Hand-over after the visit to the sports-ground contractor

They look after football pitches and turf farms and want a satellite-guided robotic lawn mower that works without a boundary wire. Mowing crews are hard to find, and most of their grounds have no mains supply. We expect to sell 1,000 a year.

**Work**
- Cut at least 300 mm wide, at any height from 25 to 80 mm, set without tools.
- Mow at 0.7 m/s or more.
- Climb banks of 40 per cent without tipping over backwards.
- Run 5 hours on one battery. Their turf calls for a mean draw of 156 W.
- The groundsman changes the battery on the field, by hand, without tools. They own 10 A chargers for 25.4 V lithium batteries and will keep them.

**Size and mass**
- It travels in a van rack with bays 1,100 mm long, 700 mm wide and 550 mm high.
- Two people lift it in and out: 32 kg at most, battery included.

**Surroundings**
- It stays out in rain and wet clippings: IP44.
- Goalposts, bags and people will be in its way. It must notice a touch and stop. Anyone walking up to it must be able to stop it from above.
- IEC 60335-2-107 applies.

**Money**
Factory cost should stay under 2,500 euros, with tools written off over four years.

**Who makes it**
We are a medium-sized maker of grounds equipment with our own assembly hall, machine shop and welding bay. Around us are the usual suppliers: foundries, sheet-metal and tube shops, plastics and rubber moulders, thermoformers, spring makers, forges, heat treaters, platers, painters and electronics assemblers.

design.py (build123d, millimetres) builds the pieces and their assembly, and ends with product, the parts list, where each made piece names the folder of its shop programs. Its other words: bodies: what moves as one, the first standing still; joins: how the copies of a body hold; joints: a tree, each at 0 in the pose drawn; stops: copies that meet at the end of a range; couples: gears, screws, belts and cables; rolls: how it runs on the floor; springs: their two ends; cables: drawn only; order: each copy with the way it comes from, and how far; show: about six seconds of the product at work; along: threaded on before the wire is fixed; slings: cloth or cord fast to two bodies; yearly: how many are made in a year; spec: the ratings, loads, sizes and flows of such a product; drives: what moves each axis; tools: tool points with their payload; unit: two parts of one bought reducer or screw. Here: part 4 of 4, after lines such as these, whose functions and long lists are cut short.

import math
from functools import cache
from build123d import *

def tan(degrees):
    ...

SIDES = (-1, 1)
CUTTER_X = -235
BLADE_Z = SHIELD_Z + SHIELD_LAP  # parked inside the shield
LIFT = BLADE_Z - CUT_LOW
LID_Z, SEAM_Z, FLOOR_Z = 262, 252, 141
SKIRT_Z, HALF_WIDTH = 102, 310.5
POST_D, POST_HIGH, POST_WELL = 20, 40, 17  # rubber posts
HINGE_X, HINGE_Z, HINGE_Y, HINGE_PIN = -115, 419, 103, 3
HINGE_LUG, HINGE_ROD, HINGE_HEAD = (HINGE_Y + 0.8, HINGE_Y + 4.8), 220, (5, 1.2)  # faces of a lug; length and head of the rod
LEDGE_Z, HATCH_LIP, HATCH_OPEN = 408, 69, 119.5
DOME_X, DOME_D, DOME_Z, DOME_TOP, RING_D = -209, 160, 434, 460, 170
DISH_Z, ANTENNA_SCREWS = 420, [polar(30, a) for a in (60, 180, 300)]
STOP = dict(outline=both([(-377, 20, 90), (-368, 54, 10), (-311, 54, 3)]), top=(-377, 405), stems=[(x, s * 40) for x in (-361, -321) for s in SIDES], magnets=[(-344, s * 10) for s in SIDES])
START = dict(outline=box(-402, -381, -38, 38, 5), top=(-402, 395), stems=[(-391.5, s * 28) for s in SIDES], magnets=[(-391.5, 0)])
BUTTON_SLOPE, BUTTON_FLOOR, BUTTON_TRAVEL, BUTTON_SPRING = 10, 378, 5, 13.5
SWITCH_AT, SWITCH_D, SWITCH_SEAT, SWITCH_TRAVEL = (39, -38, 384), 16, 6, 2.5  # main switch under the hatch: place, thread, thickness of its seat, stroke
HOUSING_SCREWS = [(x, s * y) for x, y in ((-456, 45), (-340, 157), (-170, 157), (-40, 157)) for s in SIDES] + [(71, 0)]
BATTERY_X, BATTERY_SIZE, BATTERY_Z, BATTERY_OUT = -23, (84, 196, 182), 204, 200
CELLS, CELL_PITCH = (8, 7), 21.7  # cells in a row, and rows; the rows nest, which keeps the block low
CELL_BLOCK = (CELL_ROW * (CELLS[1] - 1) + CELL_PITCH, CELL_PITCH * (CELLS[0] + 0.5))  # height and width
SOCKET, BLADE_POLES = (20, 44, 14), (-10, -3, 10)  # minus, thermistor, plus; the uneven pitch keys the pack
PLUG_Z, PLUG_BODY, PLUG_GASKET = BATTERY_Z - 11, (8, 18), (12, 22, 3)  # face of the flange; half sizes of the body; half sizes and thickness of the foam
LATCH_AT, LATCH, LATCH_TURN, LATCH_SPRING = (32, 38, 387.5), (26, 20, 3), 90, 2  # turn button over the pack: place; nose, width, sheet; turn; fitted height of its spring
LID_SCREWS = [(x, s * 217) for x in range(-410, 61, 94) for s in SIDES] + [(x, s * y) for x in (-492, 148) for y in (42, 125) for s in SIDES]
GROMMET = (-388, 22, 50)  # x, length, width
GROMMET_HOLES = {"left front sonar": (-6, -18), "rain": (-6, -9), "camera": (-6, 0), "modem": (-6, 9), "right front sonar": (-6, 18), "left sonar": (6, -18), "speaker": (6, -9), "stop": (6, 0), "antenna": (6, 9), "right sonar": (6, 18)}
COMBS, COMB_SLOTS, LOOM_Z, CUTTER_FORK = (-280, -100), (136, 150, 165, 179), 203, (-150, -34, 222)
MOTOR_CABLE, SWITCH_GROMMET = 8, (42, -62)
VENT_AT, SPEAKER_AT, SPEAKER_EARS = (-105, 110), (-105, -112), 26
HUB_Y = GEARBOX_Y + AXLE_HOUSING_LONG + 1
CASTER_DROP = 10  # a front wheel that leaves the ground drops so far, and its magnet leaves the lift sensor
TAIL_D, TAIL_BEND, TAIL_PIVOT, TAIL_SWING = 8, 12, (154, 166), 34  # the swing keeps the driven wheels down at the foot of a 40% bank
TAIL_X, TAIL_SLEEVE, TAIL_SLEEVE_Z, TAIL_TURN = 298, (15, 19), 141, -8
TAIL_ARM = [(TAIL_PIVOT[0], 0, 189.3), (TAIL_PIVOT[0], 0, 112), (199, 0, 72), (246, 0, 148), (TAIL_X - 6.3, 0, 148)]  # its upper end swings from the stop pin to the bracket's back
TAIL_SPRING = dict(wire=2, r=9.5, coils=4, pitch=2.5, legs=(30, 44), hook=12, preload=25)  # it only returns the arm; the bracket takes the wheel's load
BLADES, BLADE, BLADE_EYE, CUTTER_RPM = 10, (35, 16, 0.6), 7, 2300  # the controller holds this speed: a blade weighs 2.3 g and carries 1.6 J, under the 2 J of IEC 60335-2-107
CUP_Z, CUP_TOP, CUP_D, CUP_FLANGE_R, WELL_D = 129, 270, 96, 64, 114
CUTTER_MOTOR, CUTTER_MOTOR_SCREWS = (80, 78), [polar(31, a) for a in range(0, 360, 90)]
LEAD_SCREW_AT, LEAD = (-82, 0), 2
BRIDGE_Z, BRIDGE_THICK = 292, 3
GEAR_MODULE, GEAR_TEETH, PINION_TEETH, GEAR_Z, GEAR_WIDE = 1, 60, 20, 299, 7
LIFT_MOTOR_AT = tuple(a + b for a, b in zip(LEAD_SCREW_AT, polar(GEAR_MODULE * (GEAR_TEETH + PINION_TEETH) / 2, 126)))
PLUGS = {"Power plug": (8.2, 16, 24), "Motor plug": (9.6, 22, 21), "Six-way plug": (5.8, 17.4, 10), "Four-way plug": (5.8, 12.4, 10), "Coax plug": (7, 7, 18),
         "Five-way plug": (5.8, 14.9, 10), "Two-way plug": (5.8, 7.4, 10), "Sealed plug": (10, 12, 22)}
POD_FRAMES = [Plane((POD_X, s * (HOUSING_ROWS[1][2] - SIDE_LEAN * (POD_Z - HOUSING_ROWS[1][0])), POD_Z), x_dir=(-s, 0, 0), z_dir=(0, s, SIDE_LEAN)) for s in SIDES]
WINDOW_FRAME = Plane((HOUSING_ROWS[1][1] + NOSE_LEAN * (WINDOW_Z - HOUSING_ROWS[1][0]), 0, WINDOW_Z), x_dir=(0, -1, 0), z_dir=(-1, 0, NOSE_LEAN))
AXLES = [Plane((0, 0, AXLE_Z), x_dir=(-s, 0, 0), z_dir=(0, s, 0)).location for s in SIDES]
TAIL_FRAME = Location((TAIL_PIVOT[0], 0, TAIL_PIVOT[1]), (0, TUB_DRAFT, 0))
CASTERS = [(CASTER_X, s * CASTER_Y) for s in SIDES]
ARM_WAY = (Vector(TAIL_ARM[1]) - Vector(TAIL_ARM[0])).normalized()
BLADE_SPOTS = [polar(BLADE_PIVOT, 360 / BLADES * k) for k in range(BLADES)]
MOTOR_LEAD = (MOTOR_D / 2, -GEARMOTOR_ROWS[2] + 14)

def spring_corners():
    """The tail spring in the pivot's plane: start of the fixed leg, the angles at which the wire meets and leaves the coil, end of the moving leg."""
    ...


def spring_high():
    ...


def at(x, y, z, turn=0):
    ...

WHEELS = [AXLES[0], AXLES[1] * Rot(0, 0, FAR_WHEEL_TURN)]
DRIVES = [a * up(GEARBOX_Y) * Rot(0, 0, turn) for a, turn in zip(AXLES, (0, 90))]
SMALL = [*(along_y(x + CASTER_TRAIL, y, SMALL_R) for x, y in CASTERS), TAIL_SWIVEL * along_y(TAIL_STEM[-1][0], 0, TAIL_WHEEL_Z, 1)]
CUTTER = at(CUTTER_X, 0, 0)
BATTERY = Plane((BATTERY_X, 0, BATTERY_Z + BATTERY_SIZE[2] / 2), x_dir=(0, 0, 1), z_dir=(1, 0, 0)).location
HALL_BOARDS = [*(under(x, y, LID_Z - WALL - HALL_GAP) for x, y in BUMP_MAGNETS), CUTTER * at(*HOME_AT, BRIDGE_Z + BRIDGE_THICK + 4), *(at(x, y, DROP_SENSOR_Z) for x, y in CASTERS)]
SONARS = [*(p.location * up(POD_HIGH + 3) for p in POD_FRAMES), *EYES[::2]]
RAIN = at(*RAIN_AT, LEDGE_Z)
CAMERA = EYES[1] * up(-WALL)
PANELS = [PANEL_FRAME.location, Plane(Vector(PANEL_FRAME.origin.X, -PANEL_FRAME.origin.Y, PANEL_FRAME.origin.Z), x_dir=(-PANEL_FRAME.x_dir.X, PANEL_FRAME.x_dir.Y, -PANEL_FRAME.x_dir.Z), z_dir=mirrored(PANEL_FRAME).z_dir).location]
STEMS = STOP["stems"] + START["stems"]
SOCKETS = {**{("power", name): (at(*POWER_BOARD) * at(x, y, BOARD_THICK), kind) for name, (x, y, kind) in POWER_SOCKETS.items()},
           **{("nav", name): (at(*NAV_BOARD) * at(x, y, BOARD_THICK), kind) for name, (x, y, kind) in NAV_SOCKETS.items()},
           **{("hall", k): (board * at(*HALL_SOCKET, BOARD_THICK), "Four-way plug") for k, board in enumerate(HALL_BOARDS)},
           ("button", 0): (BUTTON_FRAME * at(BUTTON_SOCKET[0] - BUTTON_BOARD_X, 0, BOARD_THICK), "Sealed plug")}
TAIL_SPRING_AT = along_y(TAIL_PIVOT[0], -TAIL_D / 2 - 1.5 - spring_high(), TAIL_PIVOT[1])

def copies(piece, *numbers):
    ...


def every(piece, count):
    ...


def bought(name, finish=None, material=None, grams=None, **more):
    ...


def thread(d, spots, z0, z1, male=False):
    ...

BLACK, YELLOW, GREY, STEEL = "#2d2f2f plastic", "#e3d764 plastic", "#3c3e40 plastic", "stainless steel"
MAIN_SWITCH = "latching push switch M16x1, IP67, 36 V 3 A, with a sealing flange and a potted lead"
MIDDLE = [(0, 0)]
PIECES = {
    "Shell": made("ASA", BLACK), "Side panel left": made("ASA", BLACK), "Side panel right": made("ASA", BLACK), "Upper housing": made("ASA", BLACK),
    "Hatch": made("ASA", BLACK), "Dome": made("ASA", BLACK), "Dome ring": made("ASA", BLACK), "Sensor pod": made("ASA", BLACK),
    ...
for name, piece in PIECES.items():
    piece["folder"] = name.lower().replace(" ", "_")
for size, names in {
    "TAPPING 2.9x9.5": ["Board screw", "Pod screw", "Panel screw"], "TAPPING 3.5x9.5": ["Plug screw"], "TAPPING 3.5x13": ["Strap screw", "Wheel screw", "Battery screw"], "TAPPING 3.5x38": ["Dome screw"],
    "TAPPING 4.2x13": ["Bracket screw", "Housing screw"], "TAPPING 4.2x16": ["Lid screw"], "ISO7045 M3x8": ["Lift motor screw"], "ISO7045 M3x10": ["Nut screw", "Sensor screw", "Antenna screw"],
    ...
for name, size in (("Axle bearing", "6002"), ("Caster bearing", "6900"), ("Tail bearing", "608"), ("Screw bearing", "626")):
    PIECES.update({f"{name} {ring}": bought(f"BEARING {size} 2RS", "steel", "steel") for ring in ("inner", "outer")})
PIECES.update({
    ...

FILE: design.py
    "Blade screw": bought("shoulder screw M4x7, shoulder 6x1.2, cross recess", STEEL, "stainless steel", threads=thread(4, MIDDLE, -1.2, -8.2, True)),
    "Pivot screw": bought("shoulder screw M6x7, shoulder 8x3", STEEL, "stainless steel", threads=thread(6, MIDDLE, -3, -10, True)),
    "Latch screw": bought("shoulder screw M6x9, shoulder 8x5", STEEL, "stainless steel", threads=thread(6, MIDDLE, -5, -14, True)),
    "Latch spring": bought("crest-to-crest wave spring 8.4x12, free 4, 20 N at 2", STEEL, "stainless spring steel", 0.3),
    "Guard post": bought("brass hexagon standoff M4x35 with stud", "brass", "brass", threads=thread(4, MIDDLE, 0, -10, True)),
    "Shell post": bought("waisted rubber mount 20x40, M6 stud and M6 socket", "black rubber", "rubber NR", 25, threads=thread(6, MIDDLE, 0, -10, True) + thread(6, MIDDLE, POST_HIGH, POST_HIGH - 10)),
    "Bellows": bought("round bellows of coated fabric, 6 pleats that close to 17, cuffs 114, with ties", "black rubber", "fabric", 60),
    "Cell block": bought("lithium-ion block 7S8P 21700, 25.4 V 40 Ah 1016 Wh, with protection board, thermistor and 40 A fuse", "#3a6ea8 plastic", "steel", 4200),
    "Battery socket": bought("battery blade socket with funnels and contacts that float 0.6 each way, 3 poles 40 A", "black plastic", "PBT-GF30 V0", 20), "Battery plug": bought("sealed battery blade plug, 3 poles 40 A", "black plastic", "PBT-GF30 V0", 20),
    "Power plug": bought("XT60 board socket with plug, 60 A", "#d8a820 plastic", "PA6", 8), "Motor plug": bought("Mini-Fit 2x5 board socket with plug, high-current contacts 13 A", "white plastic", "PA6", 8),
    "Six-way plug": bought("JST XH 6-way board socket with plug, 3 A", "white plastic", "PA6", 2), "Four-way plug": bought("JST XH 4-way board socket with plug, 3 A", "white plastic", "PA6", 1.5),
    "Two-way plug": bought("JST XH 2-way board socket with plug, 3 A", "white plastic", "PA6", 1), "Sealed plug": bought("JST JWPF 6-way board socket with plug, sealed IPX7, 3 A", "white plastic", "PBT-GF30", 3),
    "Five-way plug": bought("JST XH 5-way board socket with plug, 3 A", "white plastic", "PA6", 1.8), "Coax plug": bought("SMA board socket with plug", "brass", "brass", 5),
    "Main switch": bought(MAIN_SWITCH, STEEL, "stainless steel", 14, threads=thread(SWITCH_D, MIDDLE, -1, -11, True)), "Switch plunger": bought(MAIN_SWITCH, STEEL, "stainless steel", 2),
    "Switch nut": bought("thin panel nut M16x1", STEEL, "stainless steel", threads=thread(SWITCH_D, MIDDLE, -SWITCH_SEAT, -SWITCH_SEAT - 3)),
    "Rim sleeve": bought("flanged compression limiter 4.2x5.6x4.8", STEEL, "stainless steel"), "Drain seal": bought("ring 12x22x6 of closed-cell EPDM foam", "black rubber", "foam"),
    "Switch grommet": bought("push-in cable grommet 8 for a cable of 4, EPDM", "black rubber", "rubber EPDM"),
    "Sonar": bought("ultrasonic sensor 5 V 40 kHz IP67 in a rubber sleeve", BLACK, "rubber EPDM", 15), "Camera": bought("potted USB camera module 5 MP 5 V IP67", "black plastic", "ABS", 15),
    "Rain sensor": bought("rain sensor 5 V in a rubber sleeve", BLACK, "rubber EPDM", 5), "Speaker": bought("waterproof loudspeaker 40, 8 ohm 2 W", "black plastic", "ABS", 30),
    "Antenna": bought("multiband GNSS RTK and 4G antenna 90x24, 3.3 V", "white plastic", "ABS", 160, threads=thread(3, ANTENNA_SCREWS, 0, 8)),
    "Grommet": bought("slit cable entry grommet 22x50 for ten cables of 3, EPDM", "black rubber", "rubber EPDM"), "Vent": bought("push-in membrane vent 12", "black rubber", "TPE"),
})


UP, DOWN, FORWARD, BACK, LEFT, RIGHT = (0, 0, 1), (0, 0, -1), (-1, 0, 0), (1, 0, 0), (0, -1, 0), (0, 1, 0)
HANDS = ("left", "right")


def xyz(point):
    return [round(v, 3) for v in Vector(point)]


def spot(place, *local):
    return (place * Pos(*local)).position


def out_of(place):
    return place.z_axis.direction


def share(piece, count, k):
    """The k-th run of count copies."""
    return copies(piece, *range(k * count + 1, (k + 1) * count + 1))


def one_of(k, *pieces):
    return [f"{piece}-{k + 1}" for piece in pieces]


def rings(bearing, *numbers):
    return copies(f"{bearing} inner", *numbers) + copies(f"{bearing} outer", *numbers)


def small_wheel(k):
    return [*one_of(k, "Inner wheel half", "Outer wheel half", "Hub cap", "Small tyre"), *share("Wheel screw", 4, k)]


BODIES = {
    "chassis": ["Tub-1"],
    **{f"{hand} wheel": [*one_of(k, "Gearmotor output", "Axle", "Seal sleeve", "Wheel hub", "Hub washer", "Hub screw", "Wheel disc", "Rim", "Tyre"),
                         *share("Key", 2, k), *share("Axle bearing inner", 2, k), *share("Rim sleeve", 4, k), *share("Rim screw", 4, k)] for k, hand in enumerate(HANDS)},
    **{f"{hand} caster": [*one_of(k, "Front stem", "Stem collar", "Set screw", "Stem magnet", "Front retainer"), *share("Front retainer", 2, k + 1),
                          *share("Caster bearing inner", 2, k)] for k, hand in enumerate(HANDS)},
    **{f"{hand} front wheel": [*small_wheel(k), *share("Caster bearing outer", 2, k)] for k, hand in enumerate(HANDS)},
    "tail arm": ["Tail arm-1", "Pivot pin-1", "Tail sleeve-1", *every("Pivot screw", 2), *every("Tail bush", 2)],
    "tail caster": ["Tail stem-1", "Dome cap-1", "Thrust washer-1", *every("Tail retainer", 3), *every("Tail bearing inner", 2)],
    "tail wheel": [*small_wheel(2), *every("Tail bearing outer", 2)],
    "carrier": ["Cup-1", "Lead nut-1", "Cutter motor-1", "Shield-1", "Motor O-ring-1", "Sensor magnet-3", *every("Guide bush", 4), *every("Nut screw", 2), *every("Motor screw", 4)],
    "cutter": ["Cutter shaft-1", "Cutter hub-1", "Shaft washer-1", "Shaft screw-1", "Cutter disc-1", *every("Disc screw", 4), *every("Blade insert", BLADES), *every("Blade screw", BLADES)],
    **{f"blade {k + 1}": one_of(k, "Blade") for k in range(BLADES)},
    "lift screw": ["Lead screw-1", "Screw bearing inner-1", "Lift gear-1", "Gear retainer-1"],
    "lift pinion": ["Lift pinion-1", "Lift motor shaft-1"],
    "hatch": ["Hatch-1", "Catch magnet-2"],
    "battery latch": ["Battery latch-1"],
    "main switch": ["Switch plunger-1"],
    "stop button": ["Stop button-1", *every("Button retainer", 4), *every("Button magnet", 2)],
    "start button": ["Start button-1", *share("Button retainer", 2, 2), "Button magnet-3"],
    "battery": ["Cell block-1", "Battery socket-1", *every("Battery shell", 2), *every("Battery screw", 4)],
}


def joint(name, kind, on, where, axis, **more):
    return {"name": name, "type": kind, "on": on, "moves": name, "at": xyz(where), "axis": xyz(axis), **more}


JOINTS = [
    *(joint(f"{hand} wheel", "hinge", "chassis", spot(w, 0, 0, HUB_Y), LEFT) for hand, w in zip(HANDS, WHEELS)),
    *(joint(f"{hand} caster", "turn-slide", "chassis", (x, y, FLOOR_Z + 3), UP, range=[-CASTER_DROP, 0], holds_by="load") for hand, (x, y) in zip(HANDS, CASTERS)),
    *(joint(f"{hand} front wheel", "hinge", f"{hand} caster", w.position, LEFT) for hand, w in zip(HANDS, SMALL)),
    joint("tail arm", "hinge", "chassis", TAIL_FRAME.position, LEFT, range=[0, TAIL_SWING]),
    joint("tail caster", "hinge", "tail arm", (TAIL_X, 0, TAIL_ARM[-1][2]), UP),
    joint("tail wheel", "hinge", "tail caster", SMALL[2].position, -out_of(SMALL[2])),
    joint("lift", "slide", "chassis", (CUTTER_X, 0, CUP_TOP), UP, range=[-LIFT, 0], moves="carrier"),  # it cuts from 89 down to 19; the top 20 park the disc
    joint("lift screw", "hinge", "chassis", spot(CUTTER, *LEAD_SCREW_AT, BRIDGE_Z), UP),
    joint("lift pinion", "hinge", "chassis", spot(CUTTER, *LIFT_MOTOR_AT, BRIDGE_Z), UP),
    joint("cutter", "hinge", "carrier", (CUTTER_X, 0, CUP_Z), UP),
    *(joint(f"blade {k + 1}", "hinge", "cutter", spot(CUTTER, x, y, BLADE_Z), UP) for k, (x, y) in enumerate(BLADE_SPOTS)),
    joint("hatch", "hinge", "chassis", (HINGE_X, 0, HINGE_Z), LEFT, range=[0, HATCH_OPEN], holds_by="hand"),  # two magnets hold it shut; open, it leans on the dome
    joint("battery latch", "hinge", "chassis", LATCH_AT, DOWN, range=[0, LATCH_TURN], holds_by=["Latch spring-1", "Battery latch-1"], after={"hatch": HATCH_OPEN}),
    joint("main switch", "slide", "chassis", SWITCH_AT, DOWN, range=[0, SWITCH_TRAVEL], holds_by=["Main switch-1", "Switch plunger-1"], after={"hatch": HATCH_OPEN}),
    *(joint(name, "slide", "chassis", (button["magnets"][0][0], 0, BUTTON_FLOOR), DOWN, range=[0, BUTTON_TRAVEL]) for name, button in (("stop button", STOP), ("start button", START))),
    joint("battery", "slide", "chassis", BATTERY.position, UP, range=[0, BATTERY_OUT], comes_out=True, holds_by="hand", after={"hatch": HATCH_OPEN, "battery latch": LATCH_TURN}),  # it stands on the ribs of its pocket, under the latch
]
STOPS = [{"joint": name, "at": value, "between": pair} for name, value, *pair in (
    ("lift", 0, "Cup-1", "Lift bridge-1"), ("lift", -LIFT, "Cup-1", "Tub-1"), ("tail arm", 0, "Tail arm-1", "Stop pin-1"), ("tail arm", TAIL_SWING, "Tail arm-1", "Tail bracket-1"),
    *((f"{hand} caster.slide", 0, f"Stem collar-{k + 1}", f"Stem bush-{2 * k + 1}") for k, hand in enumerate(HANDS)),
    *((f"{hand} caster.slide", -CASTER_DROP, f"Front retainer-{k + 1}", f"Stem bush-{2 * k + 2}") for k, hand in enumerate(HANDS)),
    ("hatch", 0, "Hatch-1", "Upper housing-1"), ("hatch", HATCH_OPEN, "Hatch-1", "Dome-1"),
    ("battery latch", 0, "Battery latch-1", "Upper housing-1"), ("battery latch", LATCH_TURN, "Battery latch-1", "Upper housing-1"),
    *(("main switch", stroke, "Switch plunger-1", "Main switch-1") for stroke in (0, SWITCH_TRAVEL)),
    ("stop button", 0, "Button retainer-1", "Upper housing-1"), ("stop button", BUTTON_TRAVEL, "Stop button-1", "Upper housing-1"),
    ("start button", 0, "Button retainer-5", "Upper housing-1"), ("start button", BUTTON_TRAVEL, "Start button-1", "Upper housing-1"))]


def plugs_on(board, index=None):
    """The copies of the sockets on a board."""
    kinds = [kind for _, kind in SOCKETS.values()]
    return [f"{kinds[n]}-{kinds[:n + 1].count(kinds[n])}" for n, key in enumerate(SOCKETS) if key[0] == board and index in (None, key[1])]


BOARD_PLUGS = {"Power board-1": plugs_on("power"), "Navigation board-1": plugs_on("nav"), "Button board-1": plugs_on("button"), **{f"Hall board-{k + 1}": plugs_on("hall", k) for k in range(len(HALL_BOARDS))}}
# The welds are TIG fillets. Outer rings in moulded seats lie against a shoulder and are shut in by the stem's rings or the lead screw.
JOINS = [[copy, holder, how] for how, holder, held in (
    ("press", "Tub-1", [*every("Floor insert", 4), *every("Stem bush", 4), "Screw bearing outer-1", *every("Tower cap", 2)]),
    *(("glue", f"Front stem-{k + 1}", one_of(k, "Stem magnet")) for k in range(2)),
    ("press", "Lid-1", [*every("Post insert", 4), "Grommet-1", "Switch grommet-1", "Vent-1"]),
    *(("press", f"Axle-{k + 1}", share("Axle bearing inner", 2, k)) for k in range(2)),
    *(("press", f"Axle housing-{k + 1}", [*share("Axle bearing outer", 2, k), f"Lip seal-{k + 1}"]) for k in range(2)),
    *(("snap", f"Rim-{k + 1}", one_of(k, "Tyre")) for k in range(2)), *(("press", f"Rim-{k + 1}", share("Rim sleeve", 4, k)) for k in range(2)),
    *(("press", f"Inner wheel half-{k + 1}", [*share("Caster bearing outer", 2, k), f"Hub cap-{k + 1}"]) for k in range(2)),
    *(("clamp", f"Front stem-{k + 1}", [f"Front retainer-{k + 1}", *share("Front retainer", 2, k + 1)]) for k in range(2)),
    ("press", "Inner wheel half-3", [*every("Tail bearing outer", 2), "Hub cap-3"]), ("clamp", "Tail stem-1", [*every("Tail retainer", 3), "Dome cap-1"]), ("weld", "Tail stem-1", ["Thrust washer-1"]),
    ("weld", "Tail arm-1", ["Pivot pin-1", "Tail sleeve-1"]), ("press", "Tail sleeve-1", every("Tail bush", 2)), ("press", "Tail bracket-1", ["Stop pin-1"]),
    ("press", "Cup-1", every("Guide bush", 4)), ("glue", "Cup-1", ["Sensor magnet-3"]), ("press", "Lift bridge-1", ["Screw bush-1"]),
    ("press", "Lead screw-1", ["Screw bearing inner-1"]), ("clamp", "Lead screw-1", ["Gear retainer-1"]), ("press", "Lift motor shaft-1", ["Lift pinion-1"]),
    ("press", "Cutter disc-1", every("Blade insert", BLADES)), ("tie", "Tub-1", ["Bellows-1"]),  # each cuff has a tie, the upper one on the cup; the ties are not drawn
    ("press", "Upper housing-1", ["Latch insert-1", "Sonar-3", "Sonar-4", "Rain sensor-1"]), ("glue", "Upper housing-1", ["Catch magnet-1", "Camera window-1", "Camera-1", *every("Buffer", 2)]),
    ("clamp", "Hinge rod-1", ["Hinge retainer-1"]), *(("glue", f"Motor strap-{k + 1}", one_of(k, "Strap pad")) for k in range(2)),
    *(("press", f"Sensor pod-{k + 1}", one_of(k, "Sonar")) for k in range(2)),
    ("glue", "Hatch-1", ["Catch magnet-2"]), ("glue", "Shell-1", every("Sensor magnet", 2)), ("glue", "Stop button-1", every("Button magnet", 2)), ("glue", "Start button-1", ["Button magnet-3"]),
    ("clamp", "Stop button-1", every("Button retainer", 4)), ("clamp", "Start button-1", share("Button retainer", 2, 2)),
    ("glue", "Battery shell-2", ["Battery shell-1", "Battery socket-1"]),  # a bead of sealant round the seam, the socket and the screw bosses
    *(("solder", board, sockets) for board, sockets in BOARD_PLUGS.items()),
) for copy in held]
SPRINGS = [{"copy": f"Button spring-{k + 1}", "from": ["chassis", [x, y, BUTTON_FLOOR]], "to": ["stop button" if k < len(STOP["stems"]) else "start button", [x, y, BUTTON_FLOOR + BUTTON_SPRING]]} for k, (x, y) in enumerate(STEMS)]
SPRINGS.append({"copy": "Tail spring-1", "from": ["chassis", xyz(spot(TAIL_SPRING_AT, *spring_corners()[0]))],
                "to": ["tail arm", xyz(spot(TAIL_SPRING_AT, *tuple(spring_corners()[3])[:2], -spring_high() - TAIL_SPRING["hook"]))]})


def run(d, *corners, body="chassis"):
    """The points of a cable through corners, which it rounds at four diameters."""
    spots = [Vector(c) for c in corners]
    legs = [b - a for a, b in zip(spots, spots[1:])]
    points = [(spots[0], legs[0])]
    for k, (corner, a, b) in enumerate(zip(spots[1:], legs, legs[1:])):
        back = min(4 * d * tan(a.get_angle(b) / 2), a.length * (0.48 if k else 0.95), b.length * (0.48 if k < len(legs) - 2 else 0.95))
        points += [(corner - a.normalized() * back, a), (corner + b.normalized() * back, b)] if back > 0.1 else []
    return [[body, xyz(p), xyz(way.normalized())] for p, way in [*points, (spots[-1], legs[-1])]]


def cable(d, *corners, finish="black rubber"):
    return {"d": d, "finish": finish, "through": run(d, *corners)}


def leaving(place, z, far, x=0, y=0):
    """The first two corners of a cable that leaves a part at z, straight for far."""
    return [spot(place, x, y, z), spot(place, x, y, z + far)]


def plug(board, name, far, y=0):
    place, kind = SOCKETS[board, name]
    return leaving(place, PLUGS[kind][2], far, y=y)


def into(board, name, far, y=0):
    return plug(board, name, far, y)[::-1]


def gland(name, high=288, low=238):
    """Down through that hole of the grommet."""
    x, y = GROMMET_HOLES[name]
    return [(GROMMET[0] + x, y, high), (GROMMET[0] + x, y, low)]


def to_navigation(name, *corners, high=288):
    """Through the grommet and round a service loop in the nose, which lets the lid be raised by a hand's width with all plugs in."""
    x, y = GROMMET_HOLES[name]
    front, top, low = (-466, 242, LOOP_LEVELS.get(name, 196)) if x < 0 else (-456, 234, 208)
    socket = plug("nav", name, 0)[0]
    return cable(3, *corners, *gland(name, high, top), (front, y, top), (front, y, low), (socket.X, socket.Y, low), socket)


def motor_lead(k):
    place = DRIVES[k] * Plane((0, 0, MOTOR_LEAD[1]), z_dir=(1, 1, 0)).location
    return leaving(place, MOTOR_LEAD[0], 46)


LOOP_LEVELS = {"rain": 190, "modem": 202}  # where two loops cross
POLES, CELLS_Z = ((-1, "black rubber"), (1, "red rubber")), BATTERY_Z + (BATTERY_SIZE[2] - CELL_BLOCK[0]) / 2
CUTTER_GLAND = (CUTTER_X + 25, 0, CUP_Z + 4 + CUTTER_MOTOR[1] + 5)
# Supply rails
#   VBAT  25.4 V (21 to 29.4), 30 A fuse: pack, blade plug, two 4 mm2 wires, XT60 on the power board. The pack's third pole brings its thermistor.
#         The mower has no dock: the pack is swapped, and is charged outside it through the same three poles and its own protection board; the mains charger is a unit of its own
#   VAUX  VBAT behind a 2 A fuse and the main switch, for the relay coils, the precharge and the step-down.
#   VMOT  VBAT behind two stop relays in series, 30 A peak. Each of the stop button's two channels clears a latch that holds one relay; only a new start sets it. The controller reads the volts behind each relay before a start.
#         A diode across each relay returns the braking current to the pack, and 235 ohms precharge the rail and keep the bridges alive, so the cutter is braked within 1.5 s with the relays open.
#   +5V   3 A step-down on the power board, for both main boards and the sensors.  +3V3  1 A regulators: one on the power board, which also feeds the Hall boards; one on the navigation board, which also makes 3.8 V at 3 A for the modem and 1.8 V for its lines.
#   A CR2032 keeps the satellite receiver's memory while the pack is out.
# Loads
#   Drive motors, 4 A and 8 A peak each: three BTN8982 half bridges; Hall sensors on the controller; brake, 0.25 A from VMOT behind a 1 A fuse, on a MOSFET of its own; one cable each, 3 x 1.5 + 7 x 0.25 mm2.
#   Cutter motor, 8 A and 13 A peak: three BTN8982, which also brake it; Hall sensors on the controller; a flexible cable, 3 x 1.5 + 5 x 0.25 mm2, with a loop for the lift.
#   Lift motor, held to 0.4 A: DRV8871; its encoder on a timer input; six-core cable.  Home, two bump and two wheel-drop sensors: linear Hall boards on the controller's analogue inputs, on four-core cables.
#   A dropped front wheel (the mower is lifted or rears) or a bump stops the blades; an echo from the front sonars slows the mower to 0.5 m/s, which is 3.6 J.
#   Stop and start buttons: linear Hall sensors with comparators on the button board, six-core cable with sealed plugs to the power board.  Link: six cores with 5 V and the serial line to the navigation board.
#   Four sonars, rain sensor, USB camera, loudspeaker (PAM8302) and the two antenna leads: one cable each through the grommet to the navigation board. There is no fan.
# Cable ties hold the looms in the combs and the cutter cable in its fork; they are not drawn
CABLES = [
    *({"d": 4, "finish": colour, "through": run(4, (BATTERY_X, CELL_PITCH * (2.5 * s - 0.25), CELLS_Z), (BATTERY_X, CELL_PITCH * (2.5 * s - 0.25), BATTERY_Z + 8.5), (BATTERY_X, s * SOCKET[1] / 2, BATTERY_Z + 8.5), body="battery")} for s, colour in POLES),
    *(cable(4, (BATTERY_X, 10 * s, PLUG_Z - 2), (BATTERY_X, 10 * s, 126), (22, 9 + 5 * s, 126), (28, 11 + 5 * s, 186), (30, 22 + 4 * s, 216), *into("power", "battery", 25.4, 4 * s), finish=colour)
      for s, colour in POLES),
    cable(2, (BATTERY_X, BLADE_POLES[1], PLUG_Z - 2), (BATTERY_X, BLADE_POLES[1], 136), (20, -4, 136), (44, -2, 200), *into("power", "pack", 24), finish="white rubber"),
    *(cable(MOTOR_CABLE, *motor_lead(k), *into("power", hand, 40)) for k, hand in enumerate(HANDS)),
    {"d": MOTOR_CABLE, "finish": "black rubber", "through": [*run(MOTOR_CABLE, *plug("power", "cutter", 54), (61, -116, 241.6), (CUTTER_FORK[0], -116, CUTTER_FORK[2]), (CUTTER_FORK[0], 0, CUTTER_FORK[2]), (CUTTER_FORK[0], 0, CUP_TOP)),
                                                             *run(MOTOR_CABLE, (*CUTTER_GLAND[:2], CUP_TOP + 6), CUTTER_GLAND, body="carrier")]},
    cable(4, *leaving(at(*SWITCH_AT), -24, -25), (*SWITCH_GROMMET, 295), (*SWITCH_GROMMET, 222), *into("power", "switch", 45)),
    cable(4, *leaving(CUTTER * at(*LIFT_MOTOR_AT, BRIDGE_Z), -66, LOOM_Z - BRIDGE_Z + 66), (CUTTER_X + LIFT_MOTOR_AT[0], COMB_SLOTS[0], LOOM_Z), (85, COMB_SLOTS[0], LOOM_Z), *into("power", "lift", 26.4)),
    cable(2.5, *plug("hall", 2, 11), (-160, -50, 321.6), (-160, -50, LOOM_Z), (-160, -COMB_SLOTS[0], LOOM_Z), (-70, -COMB_SLOTS[0], LOOM_Z), (85, -COMB_SLOTS[0], 212), *into("power", "home", 35)),
    *(cable(2.5, *plug("hall", k, 14), (-396, s * COMB_SLOTS[2], 226), (-396, s * COMB_SLOTS[2], 178), (-325, s * COMB_SLOTS[2], 178), (-305, s * COMB_SLOTS[2], LOOM_Z), (-70, s * COMB_SLOTS[2], LOOM_Z), (92, s * COMB_SLOTS[2], 222), *into("power", f"{hand} bump", 45))
      for k, (hand, s) in enumerate(zip(HANDS, SIDES))),
    *(cable(2.5, *plug("hall", k + 3, 10), (-439.5, s * 150, 230.6), (-410, s * 150, 214), (-410, s * COMB_SLOTS[3], LOOM_Z), (-70, s * COMB_SLOTS[3], LOOM_Z), (92, s * COMB_SLOTS[3], 232), *into("power", f"{hand} drop", 55))
      for k, (hand, s) in enumerate(zip(HANDS, SIDES))),
    cable(4, *plug("nav", "link", 18), (-355, -34, LOOM_Z), (-355, -COMB_SLOTS[1], LOOM_Z), (85, -COMB_SLOTS[1], LOOM_Z), *into("power", "link", 26.4)),
    cable(3, *plug("button", 0, 18), *gland("stop"), (-360, 25, 222), (-360, COMB_SLOTS[1], 180), (-325, COMB_SLOTS[1], 180), (-305, COMB_SLOTS[1], LOOM_Z), (-70, COMB_SLOTS[1], LOOM_Z), (85, COMB_SLOTS[1], 214), *into("power", "stop", 25)),
    *(to_navigation(f"{hand} sonar", *leaving(SONARS[k], -26, -40), (-372, s * 70, 338)) for k, (hand, s) in enumerate(zip(HANDS, SIDES))),
    *(to_navigation(f"{hand} front sonar", *leaving(SONARS[k + 2], -26, -15)) for k, hand in enumerate(HANDS)),
    to_navigation("camera", *leaving(CAMERA, -16, -15)),
    to_navigation("rain", *leaving(RAIN, -14, -48), (-374, -14, 343), high=312),
    *(to_navigation(name, (DOME_X, lead, DISH_Z - 6), (DOME_X, lead, 336), (-368, y, 336), high=312) for name, lead, y in (("antenna", -2, 9), ("modem", 2, 15))),
    to_navigation("speaker", (SPEAKER_AT[0] - 20, SPEAKER_AT[1], LID_Z + 8), (-372, SPEAKER_AT[1], LID_Z + 8), (-372, -45, 300), high=300),
]


def put(what, way=None, travel=40, **more):
    return {"put": [what] if isinstance(what, str) else what, **({"from": xyz(way), "travel": travel} if way else {}), **more}


def each(names, way, travel=40):
    return [put(name, way, travel) for name in names]


def group(name, *steps):
    return {"group": name, "steps": list(steps)}


def board_group(board):
    place = {"Button board-1": DOWN, "Hall board-1": DOWN, "Hall board-2": DOWN}.get(board, UP)
    return group(board, put(board), put(BOARD_PLUGS[board], place))


def drive_steps(k):
    out, (axle, housing, sleeve, seal, o_ring) = out_of(AXLES[k]), one_of(k, "Axle", "Axle housing", "Seal sleeve", "Lip seal", "Flange O-ring")
    keyway = WHEELS[k].x_axis.direction
    return [
        group(f"axle {k + 1}", put(axle), put(rings("Axle bearing", 2 * k + 1), -out, 45), put(rings("Axle bearing", 2 * k + 2), out, 75), put(sleeve, out, 65), put(share("Key", 2, k), keyway, 20)),
        group(f"drive {k + 1}", put(housing), put(seal, out), put(f"@axle {k + 1}", -out, 100), put(o_ring, -out, 15)),
        put(f"Clamp ring-{k + 1}", path=[xyz(-3 * out), [0, 0, 150]]), put(f"@drive {k + 1}", out, 60), *each((share("Screw seal", 4, k + 2), share("Flange screw", 4, k)), out, 90),
        put(one_of(k, "Gearmotor", "Gearmotor output"), path=[xyz(-26 * out), [0, 0, 150]]), *each((share("Screw seal", 4, k), share("Gearbox screw", 4, k)), out, 90),  # from inside, so its lead passes no hole
    ]


def wheel_steps(k):
    out, (hub, disc, rim, tyre, washer, screw) = out_of(AXLES[k]), one_of(k, "Wheel hub", "Wheel disc", "Rim", "Tyre", "Hub washer", "Hub screw")
    return [group(f"wheel {k + 1}", put(rim), put(share("Rim sleeve", 4, k), out), put(tyre, -out, 55), put(disc, -out), put(hub, -out, 60), put(share("Rim screw", 4, k), out)),
            put(f"@wheel {k + 1}", out, 70), *each((washer, screw), out)]


def small_wheel_steps(k, bearing, first, clips):
    """Steps that build a small wheel's hub, and steps that put the wheel on its stem."""
    out, (inner, outer, cap, tyre) = out_of(SMALL[k]), small_wheel(k)[:4]
    return (group(f"hub {k + 1}", put(inner), put(rings(bearing, first), -out), put(rings(bearing, first + 1), out)),
            [put(cap, out, 50), put(clips[0], out), put(f"@hub {k + 1}", out, 50), *each((clips[1], tyre, outer, share("Wheel screw", 4, k)), out, 45)])


def caster_steps(k):
    hub, wheel = small_wheel_steps(k, "Caster bearing", 2 * k + 1, share("Front retainer", 2, k + 1))
    stem, collar, screw, clip = one_of(k, "Front stem", "Stem collar", "Set screw", "Front retainer")
    return [hub, group(f"caster {k + 1}", put(stem), put(collar, UP, 80), put(screw, BACK), *wheel), put(f"@caster {k + 1}", DOWN, 100), *each((clip, *one_of(k, "Stem magnet", "Tower cap")), UP, 90),
            board_group(f"Hall board-{k + 4}"), *each((f"@Hall board-{k + 4}", copies("Board screw", 2 * k + 20, 2 * k + 21)), UP, 90)]


def pod_steps(k):
    out = POD_FRAMES[k].z_dir
    return [put(f"Sensor pod-{k + 1}", out + Vector(0, 0, 0.2)), put(share("Pod screw", 2, k), -out, 15), put(f"Sonar-{k + 1}", out)]


TAIL_HUB, TAIL_WHEEL = small_wheel_steps(2, "Tail bearing", 1, copies("Tail retainer", 2, 3))
ORDER = [
    put("Tub-1"), put([*every("Floor insert", 4), *copies("Stem bush", 1, 3)], DOWN, 50),
    put(copies("Stem bush", 2, 4), UP, 120),
    *drive_steps(0), *drive_steps(1),
    *(put(name, path=[[-3, 0, 0], [0, 0, 120]]) for name in ("Tail gasket-1", "Backing plate-1")), put("Tail bracket-1", BACK), put(every("Tail screw", 4), BACK, 50),
    group("lead screw", put("Lead screw-1"), put(rings("Screw bearing", 1), DOWN)), put("@lead screw", UP, 120),  # a tube over the screw presses the outer ring into the tub
    put("Floor plate-1", DOWN, 50), put(every("Guard post", 4), DOWN, 50), *each((every("Rod seal", 4), every("Guide rod", 4)), UP, 120), put(every("Rod screw", 4), DOWN, 50), put("Bellows-1", UP, 160),
    group("carrier", put("Cup-1"), put(["Lead nut-1", *every("Guide bush", 2)], DOWN, 160), put([*every("Nut screw", 2), "Sensor magnet-3", *share("Guide bush", 2, 1)], UP),
          *each(("Motor O-ring-1", ["Cutter motor-1", "Cutter shaft-1"]), UP, 200)),
    put("@carrier", UP, 200), put("Shield-1", DOWN, 50), put(every("Motor screw", 4), DOWN, 50),  # the screw is turned to draw the carrier down
    board_group("Hall board-3"),
    group("bridge", put("Lift bridge-1"), put(["Screw bush-1", "Lift motor-1", "Lift motor shaft-1"], DOWN), put([*every("Lift motor screw", 2), *every("Spacer", 2)], UP),
          *each(("Lift pinion-1", "@Hall board-3", every("Sensor screw", 2)), UP)),
    put("@bridge", UP, 100), *each((every("Bridge screw", 4), "Lift gear-1", "Gear retainer-1"), UP),
    *caster_steps(0), *caster_steps(1),
    board_group("Power board-1"), board_group("Navigation board-1"), put("@Power board-1", UP, 160), put("@Navigation board-1", UP, 160), put(every("Board screw", 13), UP, 170),
    *(step for k in range(2) for step in (group(f"strap {k + 1}", put(one_of(k, "Motor strap")), put(one_of(k, "Strap pad"), DOWN)), put(f"@strap {k + 1}", UP, 100))), put(every("Strap screw", 4), UP, 110),

    board_group("Hall board-1"), board_group("Hall board-2"),
    board_group("Button board-1"),
    group("stop", put("Stop button-1"), put(every("Button magnet", 2), DOWN)), group("start", put("Start button-1"), put("Button magnet-3", DOWN)),
    group("antenna", put("Dome ring-1"), *each((["Ground plane-1", "Dome O-ring-1"], "Antenna-1"), UP), put(every("Antenna screw", 3), DOWN), put("Dome-1", UP)),
    group("housing", put("Upper housing-1"), *each(([*every("Button spring", len(STEMS)), "Catch magnet-1", "Latch insert-1", "Rain sensor-1"], ["Main switch-1", "Switch plunger-1"], "@stop", "@start", "@antenna"), UP, 60),
          *each((every("Button retainer", len(STEMS)), every("Dome screw", 4), "Switch nut-1"), DOWN, 190), put("Camera-1", path=[xyz(-5 * out_of(CAMERA)), [0, 0, -120]]),
          put("@Button board-1", DOWN, 120), put(copies("Board screw", 18, 19), DOWN, 120), *pod_steps(0), *pod_steps(1),
          put("Camera window-1", WINDOW_FRAME.z_dir, 60), *each((["Sonar-3", "Sonar-4"], every("Buffer", 2)), out_of(CAMERA), 60)),
    group("lid", put("Lid-1"), put([*every("Post insert", 4), "Grommet-1", "Switch grommet-1", "Vent-1", "Speaker-1", *every("Shell stop", 2)], UP, 90), put(every("Bracket screw", 6), UP, 90),
          *each(("Plug gasket-1", "Battery plug-1", every("Plug screw", 2), "@Hall board-1", "@Hall board-2", copies("Board screw", 14, 15, 16, 17)), DOWN, 80),
          put("@housing", UP, 90), put(every("Housing screw", len(HOUSING_SCREWS)), UP, 220)),
    put(["Seal cord-1", "Drain seal-1"], UP, 80), put("@lid", UP, 150), put(every("Lid screw", len(LID_SCREWS)), UP, 220),
    *wheel_steps(0), *wheel_steps(1),
    group("disc", put("Cutter disc-1"), put("Cutter hub-1", UP), *each(([*every("Disc screw", 4), *every("Blade insert", BLADES)], every("Blade", BLADES), every("Blade screw", BLADES)), DOWN)),
    *each(("@disc", "Shaft washer-1", "Shaft screw-1"), DOWN, 130),
    TAIL_HUB, group("tail caster", put("Tail stem-1"), put("Thrust washer-1", UP, 60), *TAIL_WHEEL),
    group("tail", put("Tail arm-1"), put("Pivot pin-1", -ARM_WAY), put("Tail sleeve-1", BACK), put("Tail bush-1", DOWN), put("Tail bush-2", UP),
          put("Tail spring-1", path=[[0.9, 0, 0.5], [0, -40, 0]]), put("@tail caster", DOWN, 70), *each(("Tail retainer-1", "Dome cap-1"), UP)),
    put("@tail", BACK, 60), put("Pivot screw-1", LEFT), put("Pivot screw-2", RIGHT), put("Stop pin-1", LEFT, 60),
    group("battery", put("Battery shell-2"), *each(("Cell block-1", "Battery socket-1", "Battery shell-1", every("Battery screw", 2)), BACK, 90), put(share("Battery screw", 2, 1), FORWARD, 60)),
    put("@battery", UP, BATTERY_OUT + 60), *each(("Battery latch-1", "Latch spring-1", "Latch screw-1"), UP, 60),
    group("hatch", put("Hatch-1"), put("Catch magnet-2", DOWN)), put("@hatch", UP, 90), put("Hinge rod-1", RIGHT, HINGE_ROD + 30), put("Hinge retainer-1", LEFT, 60),
    put(every("Shell post", 4), UP, 220),
    group("shell", put("Shell-1"), put(every("Sensor magnet", 2), DOWN, 200),
          *(step for k, hand in enumerate(HANDS) for step in (put(f"Side panel {hand}-1", out_of(PANELS[k])), put(share("Panel screw", 3, k), -out_of(PANELS[k]), 15)))),
    put("@shell", UP, 380), *each((every("Post washer", 4), every("Post screw", 4)), UP, 180),
]

product = {
    "name": "Satellite-guided robotic lawn mower with tail caster",
    "yearly": 1000,
    "pieces": PIECES,
    "bodies": BODIES,
    "joins": JOINS,
    "joints": JOINTS,
    "stops": STOPS,
    "couples": [
        {"follows": "lift screw", "drive": "lift", "ratio": -360 / LEAD, "between": ["Lead screw-1", "Lead nut-1"], "unit": True},
        {"follows": "lift pinion", "drive": "lift screw", "ratio": -GEAR_TEETH / PINION_TEETH, "between": ["Lift pinion-1", "Lift gear-1"]},
    ],
    "drives": [
        *({"joint": f"{hand} wheel", "by": one_of(k, "Gearmotor", "Gearmotor output"), "rated": 10.5, "peak": 20, "speed": 300, "brake": True} for k, hand in enumerate(HANDS)),
        {"joint": "cutter", "by": ["Cutter motor-1", "Cutter shaft-1"], "rated": 0.65, "peak": 1.1, "speed": CUTTER_RPM * 6},
        {"joint": "lift", "by": ["Lift motor-1", "Lift motor shaft-1"], "rated": 150, "peak": 250, "speed": 3.3},
    ],
    "tools": [{"on": "Cutter disc-1", "at": [CUTTER_X, 0, BLADE_Z], "payload_kg": 0}],
    "rolls": {"along": list(FORWARD), "wheels": [*([f"{hand} wheel", f"Tyre-{k + 1}"] for k, hand in enumerate(HANDS)), *([f"{hand} front wheel", f"Small tyre-{k + 1}"] for k, hand in enumerate(HANDS))]},
    "slings": [["Bellows-1", "chassis", "carrier"]],
    "springs": SPRINGS,
    "cables": CABLES,
    "order": ORDER,
    "show": [
        {"move": {"hatch": HATCH_OPEN}, "seconds": 0.8},
        {"move": {"battery latch": LATCH_TURN}, "seconds": 0.2},
        {"move": {"battery latch": 0, "main switch": SWITCH_TRAVEL}, "seconds": 0.2},
        {"move": {"main switch": 0}, "seconds": 0.1},
        {"move": {"hatch": 0}, "seconds": 0.6},
        {"move": {"start button": BUTTON_TRAVEL}, "seconds": 0.2},
        {"move": {"start button": 0, "lift": -70, "cutter": -720}, "seconds": 1.2},
        {"move": {"roll": 900, "cutter": -3600}, "seconds": 2.4, "steady": True},
        {"move": {"stop button": BUTTON_TRAVEL, "cutter": -3960}, "seconds": 0.3},
        {"move": {"stop button": 0, "lift": 0}, "seconds": 0.8},
    ],
    "spec": {"size": [None, 2 * HALF_WIDTH, DOME_TOP], "grams": 28500, "volts": 25.4, "watts": 156, "ip": 44, "run_hours": 5,
             "loads": [{"on": "Small tyre-3", "newtons": 120, "way": list(UP)}]},  # the tail wheel takes both drives' peak torque when the nose lifts
}
